We sell teaching kits to schools under our own brand and have them made under contract. Teachers of 8 to 12 year olds want a wooden walking robot kit: something a pupil builds in one lesson, switches on and watches walk across the desk. It should show plainly how a turning motor becomes a step. It carries nothing and needs no steering or programming.

Pupils have a screwdriver and a small spanner. Many kits are taken apart and built again by the next class. They are used indoors, on desks and smooth floors, and stored upright on shallow shelves. Pupils will stop the robot halfway through a step, lean on its switch, and hold its moving limbs while the power is on.

Schools already stock AA cells, so it must run on two of them. A school price near €15 leaves us about €5 for the kit at the factory gate, without cells.

| Need | Target or limit |
|---|---|
| Yearly volume | 20,000 kits |
| Factory cost, without cells | €5 at most |
| Size, limbs in any position | 140 long x 70 wide x 140 mm high |
| Mass with cells | 130 g at most |
| Supply | two AA cells (IEC LR6), 3 V |
| Power while walking | 1.2 W at most |
| Running time on one set of cells | 4 h |
| Walking speed on a desk | 20 mm/s at least |
| Standing | upright when stopped, limbs in any position |
| Press on the switch | 10 N |
| Limbs held still with power on | nothing breaks |
| Building | within 90 minutes, no glue or soldering |
| Toy safety, from 8 years | EN 71-1, EN 62115 |

The designer's answer:

**What the desk and the pupil ask**

At about 110 g the robot weighs 1.08 N, so walking takes little force. The hard cases are grip on a smooth desk, a child holding the limbs, and screws that must hold in thin wood. The cost aim favours one motor, one sheet thickness and few moulded pieces.

**Choosing how it walks**

| Choice | Option | Result |
|---|---|---|
| Gait | **two arms turning full circles on one shaft** | no joints besides the motor's own; pupils see the shaft turn the arms |
| | four legs on crank links | a crank pin and a guide per leg: eight wearing joints in thin wood |
| | one gear motor per side | 30 g more makes 140 g, over the limit; the arms drift out of step |
| Gear motor | **upright** | shaft 60 mm above the floor |
| | lying on the base | shaft at 13 mm; the same arm scaled down sweeps 18 mm a turn, 9 mm/s |
| Arm end | **curved sole** | sweeps 83 mm a turn |
| | straight stick, same reach | 2 x √(64.5² − 60²) = 47 mm; after 25% slip, under 18 mm/s |
| Reduction | **220:1** | 30 rpm; the soles should grip |
| | 48:1 or 120:1 | the soles skid |

**The step**

The arms reach 64.5 mm from a shaft 60 mm high, so each turn they lift the body and tip it back, by 5.6° at most, on the base's rear edge. The sole's radius is 43 mm, centred 21.5 mm from the shaft. It lands where cos θ = (60 − 43)/21.5, which is 38° ahead of plumb, and leaves the floor 38° behind. Rolling gives 57 mm and the swing of the sole's centre 26 mm: 83 mm together. I allow 25% slip, still to be tested, which leaves 62 mm.

The soles are down for 76° of each turn. With friction as low as 0.3 the body gains at most ½ x 2.94 m/s² x t². At 48:1, t is 0.09 s and the gain 12 mm. At 120:1 it is 78 mm, short of 83 even before drag. At 220:1, t is 0.42 s and the gain 260 mm before drag. The rear edge's drag can eat much of that; if the bare soles skid in the test, they need rubber.

**Torque at the shaft**

- Lift: 1.08 N x 13.2 mm = 0.014 N m.
- Drag of the rear edge, with half the weight at friction as high as 0.5: 0.27 N x 60 mm = 0.016 N m.
- Needed: about 0.030 N m.
- Available: 0.0035 N m x 220, a quarter of it passed on by the moulded gears, gives 0.19 N m stalled. The motor can give 0.048 N m continuously, at 0.4 A.

The output shaft runs directly in the gearbox housing. If one arm carries all the weight, the shaft bends at the root of its flats by 1.08 N x 19 mm = 20 N mm, under 3 MPa. A 10 N press on the switch in mid-step makes it 20 MPa; acetal yields at about 60 MPa.

**A tower round the gear motor**

Two identical side plates clamp the 18.8 mm thick gearbox with two M3 x 25 bolts. These end 0.2 mm inside the nuts' outer faces; at 30 mm they would stand 4.8 mm out, towards the passing arms. The base's top lies 58 mm below the shaft, which leaves about 4 mm under the motor's tail. The tower leans forward by 8°.

The cells hang behind, their centre 25 mm behind the shaft. The base runs from 23 mm ahead of the shaft to 49 mm behind it. Even with the whole body's weight at the cells and both arms pointing back, the weight falls at most 27 mm behind the shaft. Stopped in mid-step and tipped back by 5.6°, it still falls at least 16 mm inside the rear edge. Forward there is more room: the cells alone keep the weight 46/110 x 25 = 10 mm behind the shaft, 33 mm inside the front edge. If it rocks forward over the soles, by about 5°, it loses 5 mm of that. The base is 48 mm wide; with the centre of mass below 60 mm, the robot leans 22° before it topples sideways.

**Screws into the edge of a thin sheet**

A laser can't drill into an edge. Each frame screw therefore wedges into a slit 0.8 mm wide, cut with the outline. The screw is 2 mm thick and so is the sheet; a thinner sheet would leave thread standing out at both faces. I estimate 40 to 60 N per screw, to be tested. Tenons under the feet and the back plate's tongue take the sideways load.

**Cranks that carry the arms past the base**

The shaft ends 18.5 mm from the middle, but the base reaches 24 mm. A 14 mm crank puts the arm's inner face at 28.4 mm: 4.4 mm clear of the base, 14.6 mm of the nuts. A base only 40 mm wide would leave 8.4 mm, which a finger fits. If one arm is held, 0.19 N m presses on the crank's flats with about 10 MPa on average and 20 MPa at their edges; ABS yields at about 40 MPa.

**Pieces and processes**

| Piece | Count | Material | Process | What it asks of the shape |
|---|---|---|---|---|
| Side plate | 2 | 2 mm plywood | laser | slits, tenons and notches in the outline |
| Base plate | 1 | 2 mm plywood | laser, then countersunk | cut underside up |
| Top plate | 1 | 2 mm plywood | laser | flat, plain holes |
| Back plate | 1 | 2 mm plywood | laser | face grain along the tongue |
| Arm | 2 | 2 mm plywood | laser | face grain along the shank |
| Crank | 2 | ABS | injection moulding | 0.7° draft, no undercuts |

A router would need a cutter of 0.8 mm or less for the slits. The laser needs no tool per piece, and one sheet thickness serves all seven wooden pieces. At 40,000 cranks a year a mould pays, and a two-plate mould without slides keeps it cheap.

Bought: gear motor with leads, latching switch, two-cell holder, keyed two-pin connector, wires and fasteners.

**One loop of wire**

Current runs from the holder to the switch, the connector, the motor and back. Screws clamp the bare wire ends on the switch's tabs, so nobody solders. Two of the 1.2 mm wires run down the 1.6 mm gap between gearbox and back plate. None crosses a moving joint. The connector's key sets the walking direction. Stall current is 1.15 A; the switch is rated 1.5 A, the connector 2 A.

**Building and repair**

1. Clamp the gear motor between the side plates.
2. Bolt the holder to the back plate, lay the connector's two supply wires behind the gearbox, lower the plate's tongue into the notches and screw it on.
3. Fit the top plate, the switch and its wires.
4. Fit the base from below and join the connector.
5. Push on the cranks, drive their hub screws, and screw on the arms.
6. Fit the cells.

Cells come out to the rear. Changing the motor means removing the cells, which cover the back plate's screws, both arms and cranks, then the base, whose mortises hold the feet, then one side plate.

**Check against the brief**

| Target | Verdict |
|---|---|
| 20,000 a year | met: 80 kits a day need about 170 m of laser cut, 2.4 h at 20 mm/s, and 160 cranks |
| €5 | not costed, quotes needed before release; served by one motor, one sheet thickness and a mould without slides |
| 140 x 70 x 140 mm | met: 114 x 63.4 x 124.5 mm at the worst arm positions |
| 130 g | met: 110 g, estimated |
| Two AA, 3 V | met |
| 1.2 W | to be tested; 0.030 N m draws about 0.31 A, 0.9 W |
| 4 h | to be tested; 1.2 W needs 4.8 Wh, or 2 Ah at a mean of 2.4 V |
| 20 mm/s | to be tested; 26 mm/s expected under load, but only about 20 once the cells sag to 2.4 V: the soles must then slip less than 25% |
| Standing | met: the weight stays at least 16 mm inside the rear edge and 28 mm inside the front edge |
| 10 N on the switch | to be tested on the switch; the top plate sees 2.4 MPa |
| Limbs held | missed: nothing yet keeps the motor, which then draws 1.15 A, from overheating; gears to be tested; crank as above |
| 90 minutes, no glue or solder | time to be tested; no glue or solder needed; schools must confirm that their spanner fits 4 and 5.5 mm nuts |
| EN 71-1, EN 62115 | EN 62115 missed until a stalled motor can't burn a finger; EN 71-1 to be tested; a held sole pushes with only 0.19/0.0645 = 2.9 N |

Weak spots, all still open:

- There is no fuse, so a motor held stalled heats up. Before release the holder's red lead must get a resettable fuse, shown by test with the arms held to trip before the motor can burn a finger. Its type and place have to be worked out. It must carry the 0.31 A of walking and still trip at stall, though 0.5 Ω of its own would cut the stall current from 1.15 A to 3/(3/1.15 + 0.5) = 0.96 A. Once tripped it is hot itself, so it must lie clear of plywood and fingers. The model below doesn't have it.
- The 4.4 mm gap between arm and base and the bolt ends still need the safety test's verdict.
- A 5 N sideways push at a sole bends the arm to 33 MPa at its lower screw hole. A bending test must settle the plywood's grade and the shank's width.
- Slits wear with each rebuild. The buyer must say how many they have to last; if trials fall short, the kit needs spare side plates.
- Nothing stops a pupil from mounting the arms opposite each other. The building sheet must show them side by side.
- A rear edge that bears on one corner makes the robot curve. How flat the base must be has to be worked out.

design.py (build123d, millimetres) builds the pieces and their assembly, and ends with product, the parts list, where each made piece names the folder of its shop programs. Its other words: bodies: what moves as one, the first standing still; joins: how the copies of a body hold; joints: a tree, each at 0 in the pose drawn; holds_by: the pair that keeps a setting, or hand, or load; stops: copies that meet at the end of a range; couples: gears, screws, belts and cables; rolls: how it runs on the floor; rocks: how it rocks; cables: drawn only; order: each copy with the way it comes from, and how far; show: about six seconds of the product at work; along: threaded on before the wire is fixed; yearly: how many are made in a year; spec: the ratings, loads, sizes and flows of such a product; drives: what moves each axis; tools: tool points with their payload; balances: it walks, flies, swims or balances. Part 1 of 2:

FILE: design.py
"""Wooden walking robot kit: a gear motor in a plywood tower swings two anchor-shaped arms round, and the robot walks on them."""
from math import acos, asin, atan2, cos, degrees, hypot, pi, radians, sin, sqrt, tan

from build123d import *


# The tower's frame has its origin on the output shaft: x along the shaft, y to the rear, z up the tower.

# ---- Fasteners
SCREW_D, SCREW_PITCH, SCREW_POINT = 2, 0.6, 1       # washer-head tapping screws PWA 2
SCREW_LONG = 7                                      # two diameters of full thread beyond the plywood
WASHER_D, WASHER_H, HEAD_D, HEAD_H, HEAD_R = 5, 0.4, 3.8, 1.3, 0.7
SCREW_CLEAR, SCREW_LOOSE, SCREW_PILOT = 2.2, 2.4, 1.5    # the loose holes take up the plywood's thickness
SUNK_LENGTH, SUNK_HEAD_D, SUNK_RIM = 7, 3.6, 0.2    # the base's countersunk tapping screws KA 2 x 7
SINK_D, SUNK_BY = 4.2, 0.1                          # their heads lie just inside the base's underside
HUB_SCREW_D, HUB_SCREW_PITCH, HUB_SCREW_LENGTH = 2.3, 0.8, 7    # small-head tapping screws into the TT shaft's end holes
HUB_HEAD_D, HUB_HEAD_H, HUB_SCREW_CLEAR = 3.5, 1, 2.4
BOLT_D, BOLT_LENGTH, BOLT_CLEAR = 3, 25, 3.2        # ISO 7045 M3; they end inside their nuts
BOLT_HEAD_D, BOLT_HEAD_H = 5.6, 2.4                 # on the left side
NUT_FLATS, NUT_H = 5.5, 2.4                         # ISO 4032 M3
WAFER_D, WAFER_PITCH, WAFER_LENGTH = 2, 0.4, 6      # the holder's wafer-head screws M2
WAFER_HEAD_D, WAFER_HEAD_H = 4, 0.8
SMALL_NUT_FLATS, SMALL_NUT_H = 4, 1.6               # ISO 4032 M2, between the cells
LEAD_IN = 0.3

# ---- TT gear motor, outside
CASE_HALF, CASE_W, CASE_R, CASE_EDGE = 9.4, 22.4, 5, 0.6    # half the thickness, width, top corners, edges
CASE_TOP, CASE_BOTTOM, NECK_END = 11.2, -26, -37.5
NECK_HALF = 8.8                                     # to the neck's flats
MOUNT_Y, MOUNT_Z = 8.75, -20.5
STUD_D, STUD_H = 4, 1.8                             # on the left side
LUG_W, LUG_T, LUG_HOLE = 5, 2.4, 2.8
HOOK_W, HOOK_L, HOOK_H, HOOK_Z = 4.5, 3, 1.5, -31
SHAFT_D, SHAFT_FLATS, SHAFT_HALF = 5.4, 3.7, 18.5
FLAT_LENGTH, SHAFT_HOLE, SHAFT_HOLE_DEPTH = 8, 1.9, 6
PANEL_W, PANEL_L, PANEL_DEPTH = 12, 6, 0.2          # the sunk label panel between the mounting holes
HOOK_WINDOW = 1.5                                   # beside each hook
STRAP_W, STRAP_T, STRAP_R, STRAP_TOP, STRAP_EYE = 9, 0.5, 2.5, -27.5, 12.4

# ---- TT gear motor, inside
CASE_WALL = 1.3
ROOM_HALF = CASE_HALF - CASE_WALL
PLAY, END_PLAY = 0.1, 0.2                           # of each running fit: on the diameter, and along the axis
PIN_D, PIN_Z, PIN_HALF = 1.5, -11.25, 8.8
SHAFT_BOSS_D, PIN_BOSS_D, BOLT_BOSS_D, PEG_BOSS_D, THRUST_D = 7.6, 4, 4.8, 3, 6.6
PEG_D, PEG_H = 1.6, 3
PEGS = [(side * y, z) for side in (1, -1) for y, z in ((8.1, 8.1), (9.5, -7), (9.5, -24.2))]
MOUNTS = [(side * MOUNT_Y, MOUNT_Z) for side in (1, -1)]
CASE_SCREWS = [(side * 5.9, -23.2) for side in (1, -1)]
CASE_SCREW_SEAT, CASE_SCREW_LENGTH, CASE_SCREW_BORE = 7, 12, 4
FINE, COARSE = 0.3, 0.5                             # the modules of the two fast and the two slow meshes
PRESSURE, BACKLASH = 20, 0.16                       # backlash in modules
CROWN_TEETH, CROWN_INNER, CROWN_OUTER, CROWN_DISH = 45, 6.5, 7.2, 0.4
CROWN_TIP, CROWN_ROOT, CROWN_BACK = 1.45, 2.1, 3.6  # along x
CROWN_TIP_W, CROWN_ROOT_W = 0.15, 0.6
# each spur toothing: teeth, profile shift, from where to where it lies along x, and module
CROWN_PINION = (11, 0.4, -2.2, CROWN_BACK, FINE)
SECOND_WHEEL, SECOND_PINION = (64, -0.4, -0.7, 1.1, FINE), (15, 0.3, -4.3, -0.7, COARSE)
THIRD_WHEEL, THIRD_PINION = (30, -0.3, -4.2, -2.4, COARSE), (8, 0.3, -7.9, -4.2, COARSE)
OUTPUT_WHEEL = (37, -0.3, -7.6, -4.5, COARSE)
MOTOR_PINION, PINION_HUB_D, PINION_HUB_L = (11, 0.2, 6, 10, FINE), 3.6, 3      # along the motor's shaft
THIRD_RATIO = -OUTPUT_WHEEL[0] / THIRD_PINION[0]
SECOND_RATIO = -THIRD_WHEEL[0] / SECOND_PINION[0]
CROWN_RATIO = -SECOND_WHEEL[0] / CROWN_PINION[0]
ROTOR_RATIO = CROWN_TEETH / MOTOR_PINION[0]
RATIO = abs(THIRD_RATIO * SECOND_RATIO * CROWN_RATIO * ROTOR_RATIO)    # 220 : 1, slow enough for bare wooden soles to grip

# ---- Size 130 motor, from its front face
MOTOR_Z = -26.5
CAN_D, CAN_FLATS, CAN_LENGTH, CAN_WALL = 20, 15, 20.5, 0.5
NOSE_D, NOSE_H = 6, 1.6
CAP_END, CAP_WALL, CAP_R, CAP_BOSS_D, CAP_BOSS_H = -25, 1.2, 2, 10, 2
AXLE_D, AXLE_FROM, AXLE_TO = 2, -28, 9.5
MAGNET_BORE, MAGNET_W, MAGNET_FROM, MAGNET_TO = 13.2, 11, -16.5, -3.5
POLES, CORE_D, CORE_HUB_D, CORE_FROM, CORE_TO = 3, 12.6, 4, -15, -5
POLE_W, SHOE_T, SHOE_GAP = 1.6, 0.9, 2
COIL_FROM, COIL_TO, COIL_T = 2.3, 4.6, 1.7
COMMUTATOR_D, COMMUTATOR_FROM, COMMUTATOR_TO = 3.4, -23.6, -17.5
RISER_D, RISER_T, BAR_GAP = 8, 0.8, 0.2
BRUSH_Z, BRUSH_W, BRUSH_T, BRUSH_PAST, TERMINAL_Y = -22.5, 2, 0.3, 1, 7
SOLDER_H = 0.9                                      # the motor comes with its two leads soldered on
LANCE_Z, LANCE_W, LANCE_L, LANCE_CUT, LANCE_BRIDGE = -10, 7, 6.5, 0.3, 2.5      # the magnets' stops in the can's flats

# ---- Plywood
PLY = 2
LEAN = 8                                            # the tower leans forward
RISE = 58                                           # from the base's top to the shaft
TOWER_HALF, TOWER_TOP = 12.8, 18.5
HIP_Z, SHIN_Y, ANKLE_Z, KNEE_Z = -27, -24, -48, -46.5
NOTCH_HALF, NOTCH_TOP, CROTCH_Z = 4, -26.3, -44.5   # the notch clears the strap's hook
LEDGE_Y, LEDGE_Z = 24, -39.6                        # the step that the holder stands on
SPLAY, HEEL_SPLAY = 45, 40                          # of the legs' edges, from the tower's axis
TOE_R, KNEE_R, CORNER_R = 2.5, 5, 1
SHAFT_CLEAR, STUD_CLEAR = 6.5, 4.4
SLIT_W, SLIT_DEPTH = 0.8, 5.5                       # narrower than a screw's core, which wedges into it
FOOT_SLITS = (-12, 38)                              # along the base, from under the shaft
JOINT_PLAY = 0.2                                    # of the tenons in their mortises, and of the tongue in its notches
TENON_Y, TENON_L, TENON_H = 4.5, 3, 1.8             # under each foot, so far behind its slit
BACK_Z = -10.8
TOP_W, TOP_L, TOP_R = 27, 35, 0.5
BASE_W, BASE_L, BASE_R = 48, 72, 4                  # so wide that no finger fits between base and arm
BACK_W, BACK_H = 31, 22
TONGUE_W, TONGUE_END = 24, -42                      # the back plate runs down in front of the holder into a notch in each ledge
WIRE_HOLE, WIRE_HOLE_X, WIRE_HOLE_Y = 3, -7.5, 8    # the holder's red lead comes up through the top plate
SIDE_X = CASE_HALF + PLY / 2                        # the middle of a side plate
BASE_Y = sum(FOOT_SLITS) / 2
BASE_REAR = BASE_Y + BASE_L / 2
SHAFT_Z = PLY + RISE                                # above the base's underside

# ---- Arm
ARM_W, ARM_TOP, ARM_R = 16, 9.5, 2
REACH, SOLE_R = 64.5, 43
TIP_Y, TIP_R, INSTEP_Z = 26.5, 4, -52
LANDING = degrees(acos((SHAFT_Z - SOLE_R) / (REACH - SOLE_R)))    # ahead of plumb, where the soles meet the floor
SWING = 32

# ---- Crank
CRANK_LENGTH, SLEEVE_LENGTH, FLANGE_T = 14, 8, 2.5
SLEEVE_D, SLEEVE_FLATS = 7.6, 6
LOBE_D, LOBE_Y = 5, 3.6                             # spread to leave a wall beside the hub screw's well
SLEEVE_BLEND, FLANGE_R, SMALL_R = 1, 0.7, 0.25
SOCKET_DEPTH = 4.1                                  # its floor has the TT shaft's size, 5.4 with flats of 3.7
RIB_R, RIB_Y, RIB_LEAD, GRIP = 0.3, 1.1, 1, 0.2     # six crush ribs, so much tighter than the shaft
WELL_D, WELL_FLOOR = 3.6, 1.5                       # the hub screw's well, which the arm covers
LOBE_PILOT, LOBE_PILOT_DEPTH = 1.5, 5.5             # at the bottom; 1.6 at the mouth
DRAFT = 0.7
CRANK_X = SHAFT_HALF - SOCKET_DEPTH
ARM_X = CRANK_X + CRANK_LENGTH
WELL_Z = SOCKET_DEPTH + WELL_FLOOR

# ---- Latching push switch 17 x 12
SWITCH_W, SWITCH_L, SWITCH_H, SWITCH_R = 12, 17, 7, 1.5
GROOVE_Y, GROOVE_W, SEAM = 4.6, 1.2, 0.2
COLLAR_D, COLLAR_H = 7.8, 1
BUTTON_D, BUTTON_H = 4.5, 2.5
STROKE, PLUNGER_D, PLUNGER_H = 1.5, 5.5, 1
TAB_W, TAB_T, TAB_Z, TAB_STEP, TAB_HOLE_Y, TAB_EYE_D = 2.4, 0.3, 3.8, 0.7, 13, 5
SWITCH_Z = TOWER_TOP + PLY
EYE_D, EYE_T, EYE_TAIL = 3.8, 0.6, 3                # a red lead's bare end, bent round the screw under its head
EYE_TURNS = (135, 240)                              # the way that the rear and the front lead leave their screws

# ---- Keyed two-pin connector in the motor's leads (JST PH, 2 mm pitch)
POLE_PITCH = 2
PLUG_W, PLUG_H, PLUG_L, KEY_W, KEY_H = 5.8, 4.5, 6.9, 1.2, 0.6
JACK_W, JACK_H, JACK_L, JACK_DEPTH = 7.6, 6, 11, 5
JACK_GRIP = 0.04                                    # the socket is so much narrower than the plug
BARREL_D, BARREL_IN, PRONG_D, PRONG_L = 1.3, 1, 0.6, 3.4    # the crimped contacts end so far inside their housings
JACK_X, JACK_Y = -4, 30                             # the socket's floor: it lies on the base between the rear legs, its mouth to the rear

# ---- Holder for two AA cells (IEC LR6)
HOLDER_W, HOLDER_L, HOLDER_H, HOLDER_R = 31, 57.6, 15, 4
HOLDER_SIDE_H, HOLDER_DIP, HOLDER_DIP_L, HOLDER_WALL, HOLDER_END = 11, 2, 6, 1, 1.3
HOLDER_FLOOR, HOLDER_SCREW_Z = 1.3, 7
WINDOW_X, WINDOW_W, WINDOW_L = 9, 9, 20             # they clear the heads of the back plate's screws
CELL_D, CELL_L, PIP_D, PIP_H = 14.3, 50.3, 5.1, 1.2
CELL_X, CELL_Y = 7.25, 8.5                          # from the middle of the holder's back
CONTACT_W, CONTACT_T, EYELET_D, EYELET_HEAD, EYELET_H = 9, 0.3, 2.4, 4, 0.4
SPRING_WIRE, SPRING_BIG, SPRING_SMALL, SPRING_TURNS = 0.5, 4.2, 1.3, 5          # 9 long when free
WIRE_D, WIRE_BEND, LEAD_HOLE, LEAD_Y = 1.2, 3.8, 1.6, 2.4
HOLDER_Y = TOWER_HALF + PLY
CONTACT_Z = HOLDER_L / 2 - HOLDER_END               # the inner face of an end wall
SPRING_LENGTH = 2 * (CONTACT_Z - CONTACT_T) - EYELET_H - CELL_L
LEAD_Z = CONTACT_Z - CONTACT_T - WIRE_D / 2

ON_FACE = (Align.CENTER, Align.CENTER, Align.MIN)
UNDER_FACE = (Align.CENTER, Align.CENTER, Align.MAX)


def corners(sketch, *points):
    """The sketch's corners that lie at these points."""
    return [sketch.vertices().sort_by_distance((*point, 0))[0] for point in points]


def flatted(d, flats):
    """A circle with two flats, which face along x."""
    with BuildSketch() as section:
        Circle(d / 2)
        Rectangle(flats, d, mode=Mode.INTERSECT)
    return section.sketch


def toothing(module, teeth, shift, first):
    """An involute gear's outline, with a tooth at the angle first."""
    pitch_r = module * teeth / 2
    base_r, root_r, tip_r = pitch_r * cos(radians(PRESSURE)), pitch_r + module * (shift - 1.25), pitch_r + module * (shift + 1)
    thickness = module * (pi / 2 + 2 * shift * tan(radians(PRESSURE)) - BACKLASH / 2)
    start_r = max(base_r, root_r)

    def involute(r):
        angle = acos(min(base_r / r, 1))
        return tan(angle) - angle

    def point(r, tooth, side):
        half = thickness / (2 * pitch_r) + involute(pitch_r) - involute(r)
        angle = radians(first) + 2 * pi * tooth / teeth + side * half
        return r * cos(angle), r * sin(angle)

    flank = (start_r, (start_r + tip_r) / 2, tip_r)
    with BuildSketch() as outline:
        with BuildLine():
            for tooth in range(teeth):
                ThreePointArc(*[point(r, tooth, -1) for r in flank])
                Line(point(tip_r, tooth, -1), point(tip_r, tooth, 1))
                ThreePointArc(*[point(r, tooth, 1) for r in reversed(flank)])
                gap = sorted({start_r, root_r})
                Polyline(*[point(r, tooth, 1) for r in reversed(gap)], *[point(r, tooth + 1, -1) for r in gap])
        make_face()
    return outline.sketch


def teeth_at(gear, on_pin):
    """One toothing of the train at its height: a gear on the pin shows a gap to the output's axis, the others a tooth to the pin."""
    teeth, shift, start, _, module = gear
    return Plane.XY.offset(start) * toothing(module, teeth, shift, 90 + 180 / teeth if on_pin else -90)


def width(gear):
    return gear[3] - gear[2]


def cross_recess(across, depth):
    """A cross recess, down from z = 0."""
    with BuildPart() as recess:
        Cone(across / 6, across / 2, depth, align=UNDER_FACE)
        with BuildSketch() as cross:
            Rectangle(across, across / 4)
            Rectangle(across / 4, across)
        extrude(cross.sketch, amount=-depth, mode=Mode.INTERSECT)
    return recess.part


# ================================================================ Plywood pieces

def on_base(y):
    """The point of the base's top that lies y behind the shaft, in the tower's frame."""
    point = Vector(y, -RISE).rotate(Axis.Z, -LEAN)
    return point.X, point.Y


def down_to_base(start, splay):
    """Where a leg's edge meets the base: it leaves start at splay to the tower's axis, positive to the rear."""
    height = RISE + Vector(start).rotate(Axis.Z, LEAN).Y
    length = height / cos(radians(splay + LEAN))
    return start[0] + length * sin(radians(splay)), start[1] - length * cos(radians(splay))


def tenon_outline():
    """Its upper half lies inside the foot."""
    with BuildSketch() as tenon:
        Rectangle(TENON_L, 2 * TENON_H)
        chamfer(tenon.vertices().group_by(Axis.Y)[0], LEAD_IN)
    return tenon.sketch


def make_side_plate():
    hip, shin, ankle = (-TOWER_HALF, HIP_Z), (SHIN_Y, HIP_Z), (SHIN_Y, ANKLE_Z)
    knee, crotch, hock = (-NOTCH_HALF, KNEE_Z), (NOTCH_HALF, CROTCH_Z), (LEDGE_Y, CROTCH_Z)
    front_toe, front_heel = down_to_base(ankle, -SPLAY), down_to_base(knee, -HEEL_SPLAY)
    rear_heel, rear_toe = down_to_base(crotch, SPLAY), down_to_base(hock, SPLAY)
    ledge, shoulder = (LEDGE_Y, LEDGE_Z), (TOWER_HALF, TOWER_TOP)
    lip, notch_floor = (HOLDER_Y + JOINT_PLAY, LEDGE_Z), TONGUE_END - JOINT_PLAY
    tenon = tenon_outline()
    with BuildPart() as plate:
        with BuildSketch() as outline:
            Polygon((-TOWER_HALF, TOWER_TOP), hip, shin, ankle, front_toe, front_heel, knee, (-NOTCH_HALF, NOTCH_TOP),
                    (NOTCH_HALF, NOTCH_TOP), crotch, rear_heel, rear_toe, hock, ledge,
                    lip, (lip[0], notch_floor), (TOWER_HALF, notch_floor), shoulder, align=None)
            fillet(corners(outline, front_toe, rear_toe), TOE_R)
            fillet(corners(outline, knee, crotch), KNEE_R)
            fillet(corners(outline, hip, shin, ankle, front_heel, hock, ledge, shoulder), CORNER_R)
            chamfer(corners(outline, lip), LEAD_IN)
            # a tenon under each foot
            with Locations(*[Location(on_base(y + TENON_Y), -LEAN) for y in FOOT_SLITS]):
                add(tenon)
            # slits, into which the screws of top, back and base cut their threads
            with Locations(Location((0, TOWER_TOP)), Location((TOWER_HALF, BACK_Z), 90), *[Location(on_base(y), -LEAN) for y in FOOT_SLITS]):
                Rectangle(SLIT_W, 2 * SLIT_DEPTH, mode=Mode.SUBTRACT)
        extrude(amount=PLY)
        # the TT gear motor's shaft, locating stud and mounting holes
        Hole(SHAFT_CLEAR / 2)
        with Locations((0, PIN_Z)):
            Hole(STUD_CLEAR / 2)
        with Locations(*MOUNTS):
            Hole(BOLT_CLEAR / 2)
    return plate.part


def make_top_plate():
    with BuildPart() as plate:
        with BuildSketch():
            RectangleRounded(TOP_W, TOP_L, TOP_R)
        extrude(amount=PLY)
        with GridLocations(2 * SIDE_X, 0, 2, 1):
            Hole(SCREW_LOOSE / 2)
        with GridLocations(0, 2 * TAB_HOLE_Y, 1, 2):    # the switch's screws pass right through; they only clamp its tabs and the wires
            Hole(SCREW_PILOT / 2)
        with Locations((WIRE_HOLE_X, WIRE_HOLE_Y)):
            Hole(WIRE_HOLE / 2)
    return plate.part


def make_base_plate():
    """Lies underside up, with the countersinks on top."""
    feet = (2 * SIDE_X, FOOT_SLITS[1] - FOOT_SLITS[0], 2, 2)
    with BuildPart() as plate:
        with BuildSketch():
            RectangleRounded(BASE_W, BASE_L, BASE_R)
            with Locations((0, TENON_Y)), GridLocations(*feet):    # mortises
                Rectangle(PLY + JOINT_PLAY, TENON_L + JOINT_PLAY, mode=Mode.SUBTRACT)
        extrude(amount=PLY)
        with Locations((0, 0, PLY)), GridLocations(*feet):
            CounterSinkHole(SCREW_LOOSE / 2, SINK_D / 2, counter_sink_angle=90)
    return plate.part


def make_back_plate():
    with BuildPart() as plate:
        with BuildSketch() as outline:
            RectangleRounded(BACK_W, BACK_H, CORNER_R)
            Rectangle(TONGUE_W, BACK_Z - TONGUE_END, align=(Align.CENTER, Align.MAX))
            chamfer(outline.vertices().group_by(Axis.Y)[0], LEAD_IN)
        extrude(amount=PLY)
        with GridLocations(2 * SIDE_X, 0, 2, 1):
            Hole(SCREW_LOOSE / 2)
        with GridLocations(0, 2 * HOLDER_SCREW_Z, 1, 2):    # the holder's screws
            Hole(SCREW_LOOSE / 2)
    return plate.part


def make_arm():
    sole_centre = Vector(0, SOLE_R - REACH)
    outward = Vector(TIP_Y, -sqrt((SOLE_R - TIP_R) ** 2 - TIP_Y ** 2)).normalized()
    tip_centre, sole_end = sole_centre + outward * (SOLE_R - TIP_R), sole_centre + outward * SOLE_R
    instep = Vector(ARM_W / 2, INSTEP_Z)
    to_instep = instep - tip_centre
    tip_top = tip_centre + to_instep.normalized().rotate(Axis.Z, -degrees(acos(TIP_R / to_instep.length))) * TIP_R
    with BuildPart() as arm:
        with BuildSketch() as outline:
            with BuildLine():
                sole = RadiusArc((0, -REACH), sole_end, -SOLE_R)
                TangentArc(sole_end, tip_top, tangent=sole % 1)
                Polyline(tip_top, instep, (ARM_W / 2, ARM_TOP), (0, ARM_TOP))
                mirror(about=Plane.YZ)
            make_face()
            fillet(corners(outline, *[(side * ARM_W / 2, z) for side in (1, -1) for z in (ARM_TOP, INSTEP_Z)]), ARM_R)
        extrude(amount=PLY)
        with GridLocations(0, 2 * LOBE_Y, 1, 2):
            Hole(SCREW_CLEAR / 2)
    return arm.part


# ================================================================ Crank

def crush_rib():
    """Stands on the socket's floor, and tapers toward the mouth to let the shaft in."""
    with BuildPart() as rib:
        with Locations((0, 0, LEAD_IN)):
            Cone(RIB_R - GRIP, RIB_R, RIB_LEAD, align=ON_FACE)
        with Locations((0, 0, SOCKET_DEPTH)):
            Cylinder(RIB_R, SOCKET_DEPTH - LEAD_IN - RIB_LEAD, align=UNDER_FACE)
    return rib.part


def make_crank():
    """From the socket's mouth at z = 0 to the arm. The mould parts at the flange's outer face."""
    slope = tan(radians(DRAFT))
    flange_top, flange_end = SLEEVE_LENGTH + FLANGE_T, LOBE_Y + SLEEVE_FLATS / 2 + SLEEVE_LENGTH * slope
    mouth, root, rim = (SLEEVE_D / 2, 0), (SLEEVE_D / 2 + SLEEVE_LENGTH * slope, SLEEVE_LENGTH), (flange_end, SLEEVE_LENGTH)
    rib = crush_rib()
    with BuildPart() as crank:
        # sleeve and flange, with two flats that run along both
        with BuildSketch(Plane.XZ) as profile:
            Polygon((0, 0), mouth, root, rim, (flange_end + 2 * FLANGE_T * slope, flange_top), (0, flange_top), align=None)
            fillet(corners(profile, root), SLEEVE_BLEND)
            fillet(corners(profile, rim), FLANGE_R)
            fillet(corners(profile, mouth), SMALL_R)
        revolve(axis=Axis.Z)
        with BuildSketch():
            SlotCenterToCenter(2 * LOBE_Y, SLEEVE_FLATS, rotation=90)
        extrude(amount=flange_top, taper=-DRAFT, mode=Mode.INTERSECT)
        # the two lobes that carry the arm
        with BuildSketch(Plane.XY.offset(flange_top)):
            with GridLocations(0, 2 * LOBE_Y, 1, 2):
                Circle(LOBE_D / 2)
        extrude(amount=CRANK_LENGTH - flange_top, taper=DRAFT)
        shoulder = crank.faces().filter_by(Plane.XY).sort_by_distance((0, 0, flange_top))[0]
        fillet([edge for foot in shoulder.inner_wires() for edge in foot.edges()], SMALL_R)
        with Locations((0, 0, CRANK_LENGTH - LOBE_PILOT_DEPTH)), GridLocations(0, 2 * LOBE_Y, 1, 2):
            Cone(LOBE_PILOT / 2, LOBE_PILOT / 2 + LOBE_PILOT_DEPTH * slope, LOBE_PILOT_DEPTH, align=ON_FACE, mode=Mode.SUBTRACT)
        chamfer([wire.edge() for top in crank.faces().group_by(Axis.Z)[-1] for wire in top.inner_wires()], LEAD_IN)
        # the socket stops on the shaft's end: its flats carry the torque, and its ribs take up the play
        extrude(Plane((0, 0, SOCKET_DEPTH), x_dir=(1, 0, 0), z_dir=(0, 0, -1)) * flatted(SHAFT_D, SHAFT_FLATS), amount=SOCKET_DEPTH, taper=-DRAFT, mode=Mode.SUBTRACT)
        chamfer(crank.faces().sort_by(Axis.Z)[0].inner_wires()[0].edges(), LEAD_IN)
        with GridLocations(SHAFT_FLATS - GRIP + 2 * RIB_R, 2 * RIB_Y, 2, 2):
            add(rib)
        with GridLocations(0, SHAFT_D - GRIP + 2 * RIB_R, 1, 2):
            add(rib)
        # the hub screw goes down between the lobes, and draws the socket's floor against the shaft's end
        for d, start, end in ((WELL_D, WELL_Z, CRANK_LENGTH), (HUB_SCREW_CLEAR, SOCKET_DEPTH, WELL_Z)):
            with Locations((0, 0, start)):
                Cone(d / 2, d / 2 + (end - start) * slope, end - start, align=ON_FACE, mode=Mode.SUBTRACT)
    return crank.part


# ================================================================ The bought gear motor

def housing_half():
    """What both halves share. The parting is z = 0; y runs up the tower."""
    neck_plane = Plane((0, CASE_BOTTOM, 0), x_dir=(0, 0, 1), z_dir=(0, -1, 0))
    with BuildPart() as half:
        with BuildSketch() as plan:
            with Locations((0, CASE_TOP)):
                Rectangle(CASE_W, CASE_TOP - CASE_BOTTOM, align=(Align.CENTER, Align.MAX))
            fillet(plan.vertices().group_by(Axis.Y)[-1], CASE_R)
        extrude(amount=CASE_HALF)
        fillet(half.faces().sort_by(Axis.Z)[-1].edges().filter_by(lambda edge: edge.center().Y > CASE_BOTTOM + 1), CASE_EDGE)
        extrude(neck_plane * flatted(CASE_W, 2 * NECK_HALF), amount=CASE_BOTTOM - NECK_END)
        split(bisect_by=Plane.XY)
        # the gears' room, with the bosses for bolts, screws and pegs left standing
        with BuildSketch() as room:
            offset(plan.sketch, -CASE_WALL)
            with Locations(*MOUNTS, *CASE_SCREWS):
                Circle(BOLT_BOSS_D / 2, mode=Mode.SUBTRACT)
            with Locations(*PEGS):
                Circle(PEG_BOSS_D / 2, mode=Mode.SUBTRACT)
        extrude(room.faces().sort_by(SortBy.AREA)[-1], amount=ROOM_HALF, mode=Mode.SUBTRACT)
        # the motor's cradle
        extrude(neck_plane.offset(CASE_BOTTOM - MOTOR_Z) * flatted(CAN_D, CAN_FLATS), amount=CAN_LENGTH, mode=Mode.SUBTRACT)
        with Locations(neck_plane):
            Cylinder(NOSE_D / 2, 4 * CASE_WALL, mode=Mode.SUBTRACT)
        with Locations((0, HOOK_Z, NECK_HALF)):
            Box(HOOK_W, HOOK_L, HOOK_H, align=ON_FACE)
        with Locations((0, HOOK_Z + (HOOK_L + HOOK_WINDOW) / 2, NECK_HALF)):
            Box(HOOK_W, HOOK_WINDOW, NECK_HALF - CAN_FLATS / 2, align=UNDER_FACE, mode=Mode.SUBTRACT)
        with Locations((0, CASE_TOP + LUG_W / 2)):
            Box(LUG_W, LUG_W, LUG_T / 2, align=ON_FACE)
            Hole(LUG_HOLE / 2)
        with Locations(*MOUNTS):
            Hole(BOLT_CLEAR / 2)
    return half.part


def make_gearbox_case():
    with BuildPart() as case:
        add(housing_half())
        with Locations((0, 0, ROOM_HALF)):
            Cylinder(SHAFT_BOSS_D / 2, ROOM_HALF - SECOND_WHEEL[3] - END_PLAY, align=UNDER_FACE)
        with Locations((0, PIN_Z, ROOM_HALF)):
            Cylinder(PIN_BOSS_D / 2, ROOM_HALF - CROWN_BACK - END_PLAY, align=UNDER_FACE)
        with Locations(*PEGS):
            Cylinder(PEG_D / 2, PEG_H, align=UNDER_FACE)
        with BuildSketch(Plane.XY.offset(CASE_HALF)):
            with Locations((0, MOUNT_Z)):
                RectangleRounded(PANEL_W, PANEL_L, CORNER_R)
        extrude(amount=-PANEL_DEPTH, mode=Mode.SUBTRACT)
        Hole((SHAFT_D + PLAY) / 2)
        with Locations((0, PIN_Z)):
            Cylinder(PIN_D / 2, PIN_HALF, align=ON_FACE, mode=Mode.SUBTRACT)
        with Locations(*CASE_SCREWS):
            Cylinder(SCREW_D / 2, CASE_SCREW_SEAT, align=ON_FACE, mode=Mode.SUBTRACT)
    return case.part


def make_gearbox_cover():
    with BuildPart() as cover:
        add(housing_half())
        Hole((SHAFT_D + PLAY) / 2)
        with Locations((0, PIN_Z, CASE_HALF)):
            Cylinder(STUD_D / 2, STUD_H, align=ON_FACE)
        with Locations((0, PIN_Z)):
            Cylinder(PIN_D / 2, PIN_HALF, align=ON_FACE, mode=Mode.SUBTRACT)
        with Locations(*PEGS):
            Hole(PEG_D / 2)
        with Locations(*[(*place, CASE_HALF) for place in CASE_SCREWS]):
            CounterBoreHole(SCREW_CLEAR / 2, CASE_SCREW_BORE / 2, CASE_HALF - CASE_SCREW_SEAT)
    return cover.part


def make_gear_pin():
    with BuildPart() as pin:
        Cylinder(PIN_D / 2, 2 * PIN_HALF)
        chamfer(pin.edges().filter_by(GeomType.CIRCLE), LEAD_IN)
    return pin.part


def make_crown_gear():
    with BuildPart() as gear:
        with BuildSketch(*[Plane.XZ.rotated((0, 0, 360 * k / CROWN_TEETH)).offset(CROWN_INNER) for k in range(CROWN_TEETH)]):
            Polygon((-CROWN_ROOT_W / 2, CROWN_ROOT), (-CROWN_TIP_W / 2, CROWN_TIP), (CROWN_TIP_W / 2, CROWN_TIP), (CROWN_ROOT_W / 2, CROWN_ROOT), align=None)
        extrude(amount=CROWN_OUTER - CROWN_INNER - PLAY / 2)
        with Locations((0, 0, CROWN_ROOT)):
            Cylinder(CROWN_OUTER, CROWN_BACK - CROWN_ROOT, align=ON_FACE)
            Cylinder(CROWN_INNER - PLAY, CROWN_DISH, align=ON_FACE, mode=Mode.SUBTRACT)
        extrude(teeth_at(CROWN_PINION, on_pin=True), amount=width(CROWN_PINION))
        Hole((PIN_D + PLAY) / 2)
    return gear.part


def make_second_gear():
    with BuildPart() as gear:
        extrude(teeth_at(SECOND_WHEEL, on_pin=False), amount=width(SECOND_WHEEL))
        extrude(teeth_at(SECOND_PINION, on_pin=False), amount=width(SECOND_PINION))
        Hole((SHAFT_D + PLAY) / 2)
    return gear.part


def make_third_gear():
    with BuildPart() as gear:
        extrude(teeth_at(THIRD_WHEEL, on_pin=True), amount=width(THIRD_WHEEL))
        extrude(teeth_at(THIRD_PINION, on_pin=True), amount=width(THIRD_PINION))
        Hole((PIN_D + PLAY) / 2)
    return gear.part


def make_output_shaft():
    with BuildPart() as shaft:
        Cylinder(SHAFT_D / 2, 2 * SHAFT_HALF)
        chamfer(shaft.edges().filter_by(GeomType.CIRCLE), LEAD_IN)
        with Locations(*[(side * (SHAFT_FLATS + SHAFT_D) / 2, 0, end * (SHAFT_HALF - FLAT_LENGTH / 2)) for side in (1, -1) for end in (1, -1)]):
            Box(SHAFT_D, SHAFT_D, FLAT_LENGTH, mode=Mode.SUBTRACT)
        extrude(teeth_at(OUTPUT_WHEEL, on_pin=False), amount=width(OUTPUT_WHEEL))
        with Locations((0, 0, OUTPUT_WHEEL[2])):    # thrust collar
            Cylinder(THRUST_D / 2, ROOM_HALF + OUTPUT_WHEEL[2] - END_PLAY / 2, align=UNDER_FACE)
        with Locations(Pos(0, 0, SHAFT_HALF), Pos(0, 0, -SHAFT_HALF) * Rot(180, 0, 0)):
            Hole(SHAFT_HOLE / 2, SHAFT_HOLE_DEPTH)
    return shaft.part


def make_motor_pinion():
    teeth, shift, start, _, module = MOTOR_PINION
    with BuildPart() as pinion:
        extrude(Plane.XY.offset(start) * toothing(module, teeth, shift, 180 / teeth), amount=width(MOTOR_PINION))
        with Locations((0, 0, start)):
            Cylinder(PINION_HUB_D / 2, PINION_HUB_L, align=UNDER_FACE)
            Hole(AXLE_D / 2)
    return pinion.part


def make_motor_can():
    with BuildPart() as can:
        extrude(flatted(CAN_D, CAN_FLATS), amount=-CAN_LENGTH)
        fillet(can.faces().sort_by(Axis.Z)[-1].edges(), CAN_WALL)
        Cylinder(NOSE_D / 2, NOSE_H, align=ON_FACE)
        extrude(Plane.XY.offset(-CAN_WALL) * flatted(CAN_D - 2 * CAN_WALL, CAN_FLATS - 2 * CAN_WALL), amount=-CAN_LENGTH, mode=Mode.SUBTRACT)
        Hole(NOSE_D / 2 - CAN_WALL)
        with BuildSketch(Plane.YZ):
            with Locations((0, LANCE_Z)):
                Rectangle(LANCE_W, LANCE_L)
                Rectangle(LANCE_W - 2 * LANCE_CUT, LANCE_L - 2 * LANCE_CUT, mode=Mode.SUBTRACT)
                Rectangle(LANCE_BRIDGE, LANCE_L, mode=Mode.SUBTRACT)
        extrude(amount=CAN_FLATS / 2, both=True, mode=Mode.SUBTRACT)
    return can.part


def make_motor_bush():
    with BuildPart() as bush:
        with Locations((0, 0, NOSE_H)):
            Cylinder(NOSE_D / 2 - CAN_WALL, NOSE_H + CAN_WALL, align=UNDER_FACE)
        Hole((AXLE_D + PLAY / 2) / 2)
    return bush.part


def make_motor_magnet():
    with BuildPart() as magnet:
        with BuildSketch(Plane.XY.offset(MAGNET_FROM)):
            Circle(CAN_D / 2 - CAN_WALL)
            Circle(MAGNET_BORE / 2, mode=Mode.SUBTRACT)
            Rectangle(MAGNET_W, CAN_D, align=(Align.CENTER, Align.MIN), mode=Mode.INTERSECT)
        extrude(amount=MAGNET_TO - MAGNET_FROM)
    return magnet.part


def make_motor_end_cap():
    depth = -CAP_END - CAN_LENGTH
    with BuildPart() as cap:
        extrude(Plane.XY.offset(CAP_END) * flatted(CAN_D, CAN_FLATS), amount=depth)
        fillet(cap.faces().sort_by(Axis.Z)[0].edges(), CAP_R)
        with Locations((0, 0, CAP_END)):
            Cylinder(CAP_BOSS_D / 2, CAP_BOSS_H, align=UNDER_FACE)
            Hole((AXLE_D + PLAY / 2) / 2)
        extrude(Plane.XY.offset(CAP_END + CAP_WALL) * flatted(CAN_D - 2 * CAP_WALL, CAN_FLATS - 2 * CAP_WALL), amount=depth, mode=Mode.SUBTRACT)
        with Locations(*[(CAN_FLATS / 2, side * (COMMUTATOR_D + BRUSH_T) / 2, BRUSH_Z) for side in (1, -1)]):    # the brushes' slots
            Box(4 * CAP_WALL, BRUSH_T, BRUSH_W, mode=Mode.SUBTRACT)
    return cap.part


def make_motor_brush():
    """A leaf that lies on the commutator; its outer end is the terminal."""
    with BuildPart() as brush:
        with Locations((-BRUSH_PAST, COMMUTATOR_D / 2)):
            Box(BRUSH_PAST + CAN_FLATS / 2, BRUSH_T, BRUSH_W, align=(Align.MIN, Align.MIN, Align.CENTER))
        with BuildSketch(Plane.YZ.offset(CAN_FLATS / 2)):
            with Locations((COMMUTATOR_D / 2, 0)):
                Rectangle(TERMINAL_Y - COMMUTATOR_D / 2, BRUSH_W, align=(Align.MIN, Align.CENTER))
            with Locations((TERMINAL_Y, 0)):
                Circle(BRUSH_W / 2)
                Circle(BRUSH_W / 4, mode=Mode.SUBTRACT)
        extrude(amount=BRUSH_T)
    return brush.part


def make_motor_solder():
    """The bead that holds a lead in its terminal's eye."""
    with BuildPart() as bead:
        Cylinder(BRUSH_W / 2, SOLDER_H, align=ON_FACE)
        fillet(bead.faces().sort_by(Axis.Z)[-1].edges(), HEAD_R)
        Cylinder(BRUSH_W / 4, BRUSH_T, align=UNDER_FACE)
    return bead.part


def make_rotor_shaft():
    with BuildPart() as shaft:
        with Locations((0, 0, AXLE_FROM)):
            Cylinder(AXLE_D / 2, AXLE_TO - AXLE_FROM, align=ON_FACE)
        chamfer(shaft.edges().filter_by(GeomType.CIRCLE), LEAD_IN)
    return shaft.part


def make_rotor_core():
    with BuildPart() as core:
        with BuildSketch(Plane.XY.offset(CORE_FROM)):
            Circle(CORE_D / 2)
            Circle(CORE_D / 2 - SHOE_T, mode=Mode.SUBTRACT)
            with PolarLocations(CORE_D / 2, POLES, 180 / POLES):    # winding slots
                Rectangle(4 * SHOE_T, SHOE_GAP, mode=Mode.SUBTRACT)
            with PolarLocations(0, POLES):
                Rectangle((CORE_D - SHOE_T) / 2, POLE_W, align=(Align.MIN, Align.CENTER))
            Circle(CORE_HUB_D / 2)
            Circle(AXLE_D / 2, mode=Mode.SUBTRACT)
        extrude(amount=CORE_TO - CORE_FROM)
    return core.part


def make_rotor_coil():
    with BuildPart() as coil:
        with BuildSketch(Plane.YZ.offset(COIL_FROM)):
            with Locations((0, (CORE_FROM + CORE_TO) / 2)):
                RectangleRounded(POLE_W + 2 * COIL_T, CORE_TO - CORE_FROM + 2 * COIL_T, COIL_T)
                Rectangle(POLE_W, CORE_TO - CORE_FROM, mode=Mode.SUBTRACT)
        extrude(amount=COIL_TO - COIL_FROM)
    return coil.part


def make_commutator():
    with BuildPart() as commutator:
        with Locations((0, 0, COMMUTATOR_TO)):
            Cylinder(COMMUTATOR_D / 2, COMMUTATOR_TO - COMMUTATOR_FROM, align=UNDER_FACE)
            with PolarLocations(COMMUTATOR_D / 2, POLES):    # the gaps between its three bars
                Box(2 * BAR_GAP, BAR_GAP, COMMUTATOR_TO - COMMUTATOR_FROM, align=UNDER_FACE, mode=Mode.SUBTRACT)
            Cylinder(RISER_D / 2, RISER_T, align=UNDER_FACE)
            Hole(AXLE_D / 2)
    return commutator.part


def make_motor_strap():
    """Passes round the end cap and hooks on both housing halves."""
    bottom = MOTOR_Z + CAP_END
    with BuildPart() as strap:
        with BuildSketch(Plane.XZ):
            with Locations((0, bottom - STRAP_T)):
                RectangleRounded(2 * (NECK_HALF + STRAP_T), -bottom, STRAP_R + STRAP_T, align=(Align.CENTER, Align.MIN))
            with Locations((0, bottom)):
                RectangleRounded(2 * NECK_HALF, -bottom, STRAP_R, align=(Align.CENTER, Align.MIN), mode=Mode.SUBTRACT)
        extrude(amount=STRAP_W / 2, both=True)
        split(bisect_by=Plane.XY.offset(STRAP_TOP), keep=Keep.BOTTOM)
        with Locations((0, 0, bottom)):
            Cylinder(STRAP_EYE / 2, STRAP_T, align=UNDER_FACE)
            Hole(CAP_BOSS_D / 2)
        with Locations((0, 0, HOOK_Z)):
            Box(CASE_W, HOOK_W, HOOK_L, mode=Mode.SUBTRACT)
    return strap.part


# ================================================================ The bought switch, leads, holder and cells

def make_switch_body():
    with BuildPart() as body:
        with BuildSketch():
            RectangleRounded(SWITCH_W, SWITCH_L, SWITCH_R)
            with GridLocations(SWITCH_W, 2 * GROOVE_Y, 2, 2):
                Rectangle(GROOVE_W, GROOVE_W, mode=Mode.SUBTRACT)
        extrude(amount=SWITCH_H)
        with BuildSketch(Plane.XY.offset(TAB_Z)):    # the seam between its base and its cover
            Rectangle(2 * SWITCH_W, 2 * SWITCH_L)
            RectangleRounded(SWITCH_W - 2 * SEAM, SWITCH_L - 2 * SEAM, SWITCH_R - SEAM, mode=Mode.SUBTRACT)
        extrude(amount=SEAM, mode=Mode.SUBTRACT)
        with Locations((0, 0, SWITCH_H)):
            Cylinder(COLLAR_D / 2, COLLAR_H, align=ON_FACE)
            # the plunger's room: its ends are the stops of the stroke
            Cylinder((PLUNGER_D + PLAY) / 2, PLUNGER_H + STROKE, align=UNDER_FACE, mode=Mode.SUBTRACT)
            Cylinder((BUTTON_D + PLAY) / 2, COLLAR_H, align=ON_FACE, mode=Mode.SUBTRACT)
    return body.part


def make_switch_button():
    with BuildPart() as button:
        Cylinder(BUTTON_D / 2, COLLAR_H + BUTTON_H, align=ON_FACE)
        fillet(button.faces().sort_by(Axis.Z)[-1].edges(), SMALL_R)
        Cylinder(PLUNGER_D / 2, PLUNGER_H, align=UNDER_FACE)
    return button.part


def make_switch_tab():
    """Leaves the body's end, steps down to the plate and ends in an eye."""
    step = SWITCH_L / 2 + TAB_STEP
    with BuildPart() as tab:
        with BuildSketch(Plane.YZ):
            Polygon((SWITCH_L / 2, TAB_Z), (SWITCH_L / 2, TAB_Z - TAB_T), (step, TAB_Z - TAB_T), (step, 0), (TAB_HOLE_Y, 0),
                    (TAB_HOLE_Y, TAB_T), (step + TAB_T, TAB_T), (step + TAB_T, TAB_Z), align=None)
        extrude(amount=TAB_W / 2, both=True)
        with Locations((0, TAB_HOLE_Y)):
            Cylinder(TAB_EYE_D / 2, TAB_T, align=ON_FACE)
            Hole(SCREW_CLEAR / 2)
    return tab.part


def make_lead_eye():
    """As the screw's head flattens it on the tab. The lead leaves along x."""
    with BuildPart() as eye:
        with BuildSketch():
            Circle(EYE_D / 2)
            Rectangle(EYE_TAIL, EYE_T, align=(Align.MIN, Align.CENTER))
            Circle(SCREW_CLEAR / 2, mode=Mode.SUBTRACT)
        extrude(amount=EYE_T)
    return eye.part


def make_lead_socket():
    """Its floor is z = 0 and its mouth is up; the slot on the -y side lets the plug in one way round only."""
    with BuildPart() as socket:
        with Locations((0, 0, JACK_DEPTH)):
            Box(JACK_W, JACK_H, JACK_L, align=UNDER_FACE)
        Box(PLUG_W - JACK_GRIP, PLUG_H - JACK_GRIP, JACK_DEPTH, align=ON_FACE, mode=Mode.SUBTRACT)
        chamfer(socket.faces().sort_by(Axis.Z)[-1].inner_wires()[0].edges(), LEAD_IN)
        Box(KEY_W + PLAY, JACK_H / 2, JACK_DEPTH, align=(Align.CENTER, Align.MAX, Align.MIN), mode=Mode.SUBTRACT)
        with GridLocations(POLE_PITCH, 0, 2, 1):
            Hole(BARREL_D / 2)
    return socket.part


def make_socket_pin():
    with BuildPart() as pin:
        Cylinder(BARREL_D / 2, JACK_L - JACK_DEPTH - BARREL_IN, align=UNDER_FACE)
        Cylinder(PRONG_D / 2, PRONG_L, align=ON_FACE)
    return pin.part


def make_lead_plug():
    with BuildPart() as plug:
        Box(PLUG_W, PLUG_H, PLUG_L, align=ON_FACE)
        chamfer(plug.faces().sort_by(Axis.Z)[0].edges(), LEAD_IN)
        Box(KEY_W, PLUG_H / 2 + KEY_H, PLUG_L, align=(Align.CENTER, Align.MAX, Align.MIN))
        with GridLocations(POLE_PITCH, 0, 2, 1):
            Hole(BARREL_D / 2)
    return plug.part


def make_plug_sleeve():
    with BuildPart() as sleeve:
        Cylinder(BARREL_D / 2, PLUG_L - BARREL_IN, align=ON_FACE)
        Cylinder(PRONG_D / 2, PRONG_L + END_PLAY, align=ON_FACE, mode=Mode.SUBTRACT)
    return sleeve.part


def make_holder_tray():
    """Its back lies in y = 0, and the cells stand along z."""
    inner_w = HOLDER_W - 2 * HOLDER_WALL
    with BuildPart() as tray:
        with BuildSketch() as end:
            Rectangle(HOLDER_W, HOLDER_H, align=(Align.CENTER, Align.MIN))
            fillet(end.vertices().group_by(Axis.Y)[-1], HOLDER_R)
            fillet(end.vertices().group_by(Axis.Y)[0], HOLDER_WALL)
        extrude(amount=HOLDER_L / 2, both=True)
        # above the cells' middle the side walls curl over them
        with BuildSketch():
            with Locations((0, CELL_Y)):
                Rectangle(2 * HOLDER_W, HOLDER_H, align=(Align.CENTER, Align.MIN))
                SlotOverall(HOLDER_W, HOLDER_W - 2 * CELL_X, mode=Mode.SUBTRACT)
                SlotOverall(inner_w, inner_w - 2 * CELL_X)
            with Locations((0, HOLDER_FLOOR)):
                Rectangle(inner_w, CELL_Y - HOLDER_FLOOR, align=(Align.CENTER, Align.MIN))
        extrude(amount=CONTACT_Z, both=True, mode=Mode.SUBTRACT)
        # the side walls are lower than the ends, and dip beside them
        with BuildSketch(Plane.YZ):
            edge = [(HOLDER_H, CONTACT_Z), (HOLDER_SIDE_H - HOLDER_DIP, CONTACT_Z), (HOLDER_SIDE_H, CONTACT_Z - HOLDER_DIP_L)]
            Polygon(*edge, *[(y, -z) for y, z in reversed(edge)], align=None)
        extrude(amount=HOLDER_W, both=True, mode=Mode.SUBTRACT)
        # windows, screw holes and lead holes in the floor
        with BuildSketch(Plane.XZ):
            with GridLocations(2 * WINDOW_X, 0, 2, 1):
                RectangleRounded(WINDOW_W, WINDOW_L, CORNER_R)
            with GridLocations(0, 2 * HOLDER_SCREW_Z, 1, 2):
                Circle(SCREW_CLEAR / 2)
            with Locations((CELL_X, LEAD_Z), (-CELL_X, LEAD_Z)):
                Circle(LEAD_HOLE / 2)
        extrude(amount=-HOLDER_FLOOR, mode=Mode.SUBTRACT)
        with Locations((CELL_X, CELL_Y), (-CELL_X, CELL_Y)):
            Hole(EYELET_D / 2)
    return tray.part


def contact(plate, places):
    """A contact plate under z = 0, with an eyelet through the end wall at each place."""
    with BuildPart() as strip:
        extrude(plate, amount=-CONTACT_T)
        with Locations(*places):
            Cylinder(EYELET_HEAD / 2, CONTACT_T + EYELET_H, align=UNDER_FACE)
            Cylinder(EYELET_D / 2, HOLDER_END, align=ON_FACE)
            Hole(EYELET_D / 2 - CONTACT_T)
    return strip.part


def make_holder_terminal():
    with BuildSketch() as plate:
        Circle(CONTACT_W / 2)
        Rectangle(CONTACT_W / 3, CELL_Y - HOLDER_FLOOR, align=(Align.CENTER, Align.MAX))
    return contact(plate.sketch, [(0, 0)])


def make_holder_bridge():
    with BuildSketch() as plate:
        SlotCenterToCenter(2 * CELL_X, CONTACT_W)
    return contact(plate.sketch, [(CELL_X, 0), (-CELL_X, 0)])


def make_holder_spring():
    """A conical coil with a flat turn at each end, drawn as the cell presses it."""
    def wound(turn):
        risen = min(max((turn - 1) / (SPRING_TURNS - 2), 0), 1)
        radius = SPRING_BIG + (SPRING_SMALL - SPRING_BIG) * turn / SPRING_TURNS
        return Vector(radius, 0, SPRING_WIRE / 2 + (SPRING_LENGTH - SPRING_WIRE) * (1 - cos(pi * risen)) / 2).rotate(Axis.Z, 360 * turn)

    with BuildPart() as spring:
        with BuildLine():
            coil = Spline(*[wound(k / 12) for k in range(12 * SPRING_TURNS + 1)])
        with BuildSketch(Plane(coil @ 0, z_dir=coil % 0)):
            Circle(SPRING_WIRE / 2)
        sweep()
    return spring.part


def make_cell():
    with BuildPart() as cell:
        Cylinder(CELL_D / 2, CELL_L - PIP_H, align=ON_FACE)
        chamfer(cell.edges().filter_by(GeomType.CIRCLE), 0.4)
        Cylinder(PIP_D / 2, CELL_L, align=ON_FACE)
    return cell.part


# ================================================================ Bought fasteners

def tapping_screw(length, washer):
    with BuildPart() as screw:
        Cylinder(HEAD_D / 2, HEAD_H, align=ON_FACE)
        fillet(screw.faces().sort_by(Axis.Z)[-1].edges(), HEAD_R)
        if washer:
            Cylinder(WASHER_D / 2, WASHER_H, align=ON_FACE)
        Cylinder(SCREW_D / 2, length - SCREW_POINT, align=UNDER_FACE)
        with Locations((0, 0, -length)):
            Cone(0.2, SCREW_D / 2, SCREW_POINT, align=ON_FACE)
        with Locations((0, 0, HEAD_H)):
            add(cross_recess(2.8, 1.1), mode=Mode.SUBTRACT)
    return screw.part


def make_screw():
    return tapping_screw(SCREW_LONG, washer=True)


def make_gearbox_screw():
    return tapping_screw(CASE_SCREW_LENGTH, washer=False)


def make_base_screw():
    """Its origin is the top of its head."""
    with BuildPart() as screw:
        with BuildSketch(Plane.XZ):
            Polygon((0, 0), (0, -SUNK_LENGTH), (0.2, -SUNK_LENGTH), (SCREW_D / 2, SCREW_POINT - SUNK_LENGTH),
                    (SCREW_D / 2, (SCREW_D - SUNK_HEAD_D) / 2 - SUNK_RIM), (SUNK_HEAD_D / 2, -SUNK_RIM), (SUNK_HEAD_D / 2, 0), align=None)
        revolve(axis=Axis.Z)
        add(cross_recess(2.2, 1), mode=Mode.SUBTRACT)
    return screw.part


def make_hub_screw():
    with BuildPart() as screw:
        Cylinder(HUB_HEAD_D / 2, HUB_HEAD_H, align=ON_FACE)
        fillet(screw.faces().sort_by(Axis.Z)[-1].edges(), SMALL_R)
        Cylinder(HUB_SCREW_D / 2, HUB_SCREW_LENGTH, align=UNDER_FACE)
        chamfer(screw.faces().sort_by(Axis.Z)[0].edges(), LEAD_IN)
        with Locations((0, 0, HUB_HEAD_H)):
            add(cross_recess(2.2, 0.9), mode=Mode.SUBTRACT)
    return screw.part


def make_bolt():
    with BuildPart() as bolt:
        Cylinder(BOLT_HEAD_D / 2, BOLT_HEAD_H, align=ON_FACE)
        chamfer(bolt.faces().sort_by(Axis.Z)[-1].edges(), BOLT_HEAD_H / 2)
        Cylinder(BOLT_D / 2, BOLT_LENGTH, align=UNDER_FACE)
        chamfer(bolt.faces().sort_by(Axis.Z)[0].edges(), LEAD_IN)
        with Locations((0, 0, BOLT_HEAD_H)):
            add(cross_recess(3, 1.6), mode=Mode.SUBTRACT)
    return bolt.part


def make_holder_screw():
    with BuildPart() as screw:
        Cylinder(WAFER_HEAD_D / 2, WAFER_HEAD_H, align=ON_FACE)
        fillet(screw.faces().sort_by(Axis.Z)[-1].edges(), SMALL_R)
        Cylinder(WAFER_D / 2, WAFER_LENGTH, align=UNDER_FACE)
        chamfer(screw.faces().sort_by(Axis.Z)[0].edges(), LEAD_IN)
        with Locations((0, 0, WAFER_HEAD_H)):
            add(cross_recess(2, 0.7), mode=Mode.SUBTRACT)
    return screw.part


def hexagon_nut(d, flats, height):
    with BuildPart() as nut:
        Cylinder(flats / sqrt(3), height, align=ON_FACE)
        chamfer(nut.edges().filter_by(GeomType.CIRCLE), d / 10)
        with BuildSketch() as hexagon:
            RegularPolygon(flats / 2, 6, major_radius=False)
        extrude(hexagon.sketch, amount=height, mode=Mode.INTERSECT)
        Hole(d / 2)
    return nut.part


def make_nut():
    return hexagon_nut(BOLT_D, NUT_FLATS, NUT_H)


def make_holder_nut():
    return hexagon_nut(WAFER_D, SMALL_NUT_FLATS, SMALL_NUT_H)


# ================================================================ Places

def stance(swing):
    """With the soles down and the arms so far ahead of plumb: how far the body is tipped back on the base's rear edge,
    and where that edge stands, forward along the floor, if the soles roll without slip."""
    ahead = BASE_REAR + (REACH - SOLE_R) * sin(radians(swing))    # from that edge to the centre of the soles' curve
    above = SHAFT_Z - (REACH - SOLE_R) * cos(radians(swing))
    tilt = asin(SOLE_R / hypot(ahead, above)) - atan2(above, ahead)
    return degrees(tilt), -SOLE_R * (radians(swing) + tilt) - ahead * cos(tilt) + above * sin(tilt)

TO_RIGHT = Plane.YZ.location                        # a piece's z along +x, its y up
TO_LEFT = TO_RIGHT * Rot(0, 180, 0)
TO_REAR = Rot(-90, 0, 0)                            # a piece's z along +y, its y down
FLIP = Rot(0, 180, 0)
TILT = stance(SWING)[0]
BASE = Pos(0, BASE_REAR, 0) * Rot(-TILT, 0, 0) * Pos(0, -BASE_REAR, 0)
TOWER = BASE * Pos(0, 0, SHAFT_Z) * Rot(LEAN, 0, 0)
ARMS = BASE * Pos(0, 0, SHAFT_Z) * Rot(-SWING, 0, 0)
JACK = BASE * Pos(JACK_X, JACK_Y, PLY + JACK_H / 2) * TO_REAR
GEARBOX = TOWER * TO_RIGHT
MOTOR = TOWER * Pos(0, 0, MOTOR_Z)
SWITCH = TOWER * Pos(0, 0, SWITCH_Z)
HOLDER = TOWER * Pos(0, HOLDER_Y, BACK_Z)
THIRD_TURN = -(SWING + LEAN) * THIRD_RATIO
SECOND_TURN = THIRD_TURN * SECOND_RATIO
CROWN_TURN = SECOND_TURN * CROWN_RATIO
ROTOR = MOTOR * Rot(0, 0, CROWN_TURN * ROTOR_RATIO)

if __name__ == "__main__":
    side_plate, arm, crank, screw, cell = make_side_plate(), make_arm(), make_crank(), make_screw(), make_cell()
    bolt, nut, gearbox_screw = make_bolt(), make_nut(), make_gearbox_screw()
    holder_screw, holder_nut, base_screw, hub_screw = make_holder_screw(), make_holder_nut(), make_base_screw(), make_hub_screw()
    solder, eye, pin, sleeve = make_motor_solder(), make_lead_eye(), make_socket_pin(), make_plug_sleeve()
    magnet, brush, coil = make_motor_magnet(), make_motor_brush(), make_rotor_coil()
    tab, terminal, spring = make_switch_tab(), make_holder_terminal(), make_holder_spring()
    sides, hands = (1, -1), (TO_RIGHT, TO_LEFT)
    contact_face = CONTACT_Z - CONTACT_T
    cell_foot = contact_face - SPRING_LENGTH
    assembly = Compound(children=[
        BASE * Pos(0, BASE_Y, PLY) * FLIP * make_base_plate(),  # Base plate-1
        *[GEARBOX * Pos(0, 0, side * SIDE_X - PLY / 2) * side_plate for side in sides],  # Side plate
        TOWER * Pos(0, 0, TOWER_TOP) * make_top_plate(),  # Top plate-1
        TOWER * Pos(0, HOLDER_Y, BACK_Z) * Rot(90, 0, 0) * make_back_plate(),  # Back plate-1
        *[ARMS * hand * Pos(0, 0, ARM_X) * arm for hand in hands],  # Arm
        *[ARMS * hand * Pos(0, 0, CRANK_X) * crank for hand in hands],  # Crank

        GEARBOX * make_gearbox_case(),  # Gearbox case-1
        TOWER * TO_LEFT * make_gearbox_cover(),  # Gearbox cover-1
        *[TOWER * TO_LEFT * Pos(*place, CASE_SCREW_SEAT) * gearbox_screw for place in CASE_SCREWS],  # Gearbox screw
        GEARBOX * Pos(0, PIN_Z) * make_gear_pin(),  # Gear pin-1
        GEARBOX * Pos(0, PIN_Z) * Rot(0, 0, CROWN_TURN) * make_crown_gear(),  # Crown gear-1
        GEARBOX * Rot(0, 0, SECOND_TURN) * make_second_gear(),  # Second gear-1
        GEARBOX * Pos(0, PIN_Z) * Rot(0, 0, THIRD_TURN) * make_third_gear(),  # Third gear-1
        ARMS * TO_RIGHT * make_output_shaft(),  # Output shaft-1
        MOTOR * make_motor_can(),  # Motor can-1
        MOTOR * make_motor_bush(),  # Motor bush-1
        *[MOTOR * Rot(0, 0, turn) * magnet for turn in (0, 180)],  # Motor magnet
        MOTOR * make_motor_end_cap(),  # Motor end cap-1
        *[MOTOR * Pos(0, 0, BRUSH_Z) * Rot(turn, 0, 0) * brush for turn in (0, 180)],  # Motor brush
        *[MOTOR * Pos(CAN_FLATS / 2 + BRUSH_T, side * TERMINAL_Y, BRUSH_Z) * TO_RIGHT * solder for side in sides],  # Motor solder
        TOWER * make_motor_strap(),  # Motor strap-1
        ROTOR * make_rotor_shaft(),  # Rotor shaft-1
        ROTOR * make_rotor_core(),  # Rotor core-1
        *[ROTOR * Rot(0, 0, 360 * pole / POLES) * coil for pole in range(POLES)],  # Rotor coil
        ROTOR * make_commutator(),  # Commutator-1
        ROTOR * make_motor_pinion(),  # Motor pinion-1

        SWITCH * make_switch_body(),  # Switch body-1
        SWITCH * Pos(0, 0, SWITCH_H) * make_switch_button(),  # Switch button-1
        *[SWITCH * Rot(0, 0, turn) * tab for turn in (0, 180)],  # Switch tab
        *[SWITCH * Pos(0, side * TAB_HOLE_Y, TAB_T) * Rot(0, 0, turn) * eye for side, turn in zip(sides, EYE_TURNS)],  # Lead eye
        JACK * make_lead_socket(),  # Lead socket-1
        *[JACK * Pos(side * POLE_PITCH / 2, 0) * pin for side in sides],  # Socket pin
        JACK * make_lead_plug(),  # Lead plug-1
        *[JACK * Pos(side * POLE_PITCH / 2, 0) * sleeve for side in sides],  # Plug sleeve
        HOLDER * make_holder_tray(),  # Holder tray-1
        *[HOLDER * Pos(side * CELL_X, CELL_Y, CONTACT_Z) * terminal for side in sides],  # Holder terminal
        HOLDER * Pos(0, CELL_Y, -CONTACT_Z) * FLIP * make_holder_bridge(),  # Holder bridge-1
        *[HOLDER * end * Pos(-CELL_X, CELL_Y, -contact_face) * spring for end in (FLIP, Pos())],  # Holder spring
        *[HOLDER * end * Pos(-CELL_X, CELL_Y, -cell_foot) * cell for end in (FLIP, Pos())],  # Cell

        *[TOWER * TO_LEFT * Pos(*place, CASE_HALF + PLY) * bolt for place in MOUNTS],  # Bolt
        *[GEARBOX * Pos(*place, CASE_HALF + PLY) * nut for place in MOUNTS],  # Nut
        *[TOWER * Pos(side * SIDE_X, HOLDER_Y, BACK_Z) * TO_REAR * screw for side in sides],  # Screw
        *[SWITCH * Pos(side * SIDE_X, 0) * screw for side in sides],  # Screw
        *[SWITCH * Pos(0, side * TAB_HOLE_Y, TAB_T + EYE_T) * screw for side in sides],  # Screw
        *[ARMS * hand * Pos(0, side * LOBE_Y, ARM_X + PLY) * screw for hand in hands for side in sides],  # Screw
        *[BASE * Pos(side * SIDE_X, y, SUNK_BY) * FLIP * base_screw for side in sides for y in FOOT_SLITS],  # Base screw
        *[ARMS * hand * Pos(0, 0, CRANK_X + WELL_Z) * hub_screw for hand in hands],  # Hub screw
        *[HOLDER * Pos(0, -PLY, side * HOLDER_SCREW_Z) * TO_REAR * FLIP * holder_screw for side in sides],  # Holder screw
        *[HOLDER * Pos(0, HOLDER_FLOOR, side * HOLDER_SCREW_Z) * TO_REAR * holder_nut for side in sides],  # Holder nut
    ])


def at(*point):
    """A point of the tower, in the product's frame."""
    return [round(value, 3) for value in (TOWER * Pos(*point)).position]


def way(*direction):
    """A direction of the tower, in the product's frame."""
    return [round(value, 6) for value in Vector(*direction).normalized().rotate(Axis.X, LEAN - TILT)]
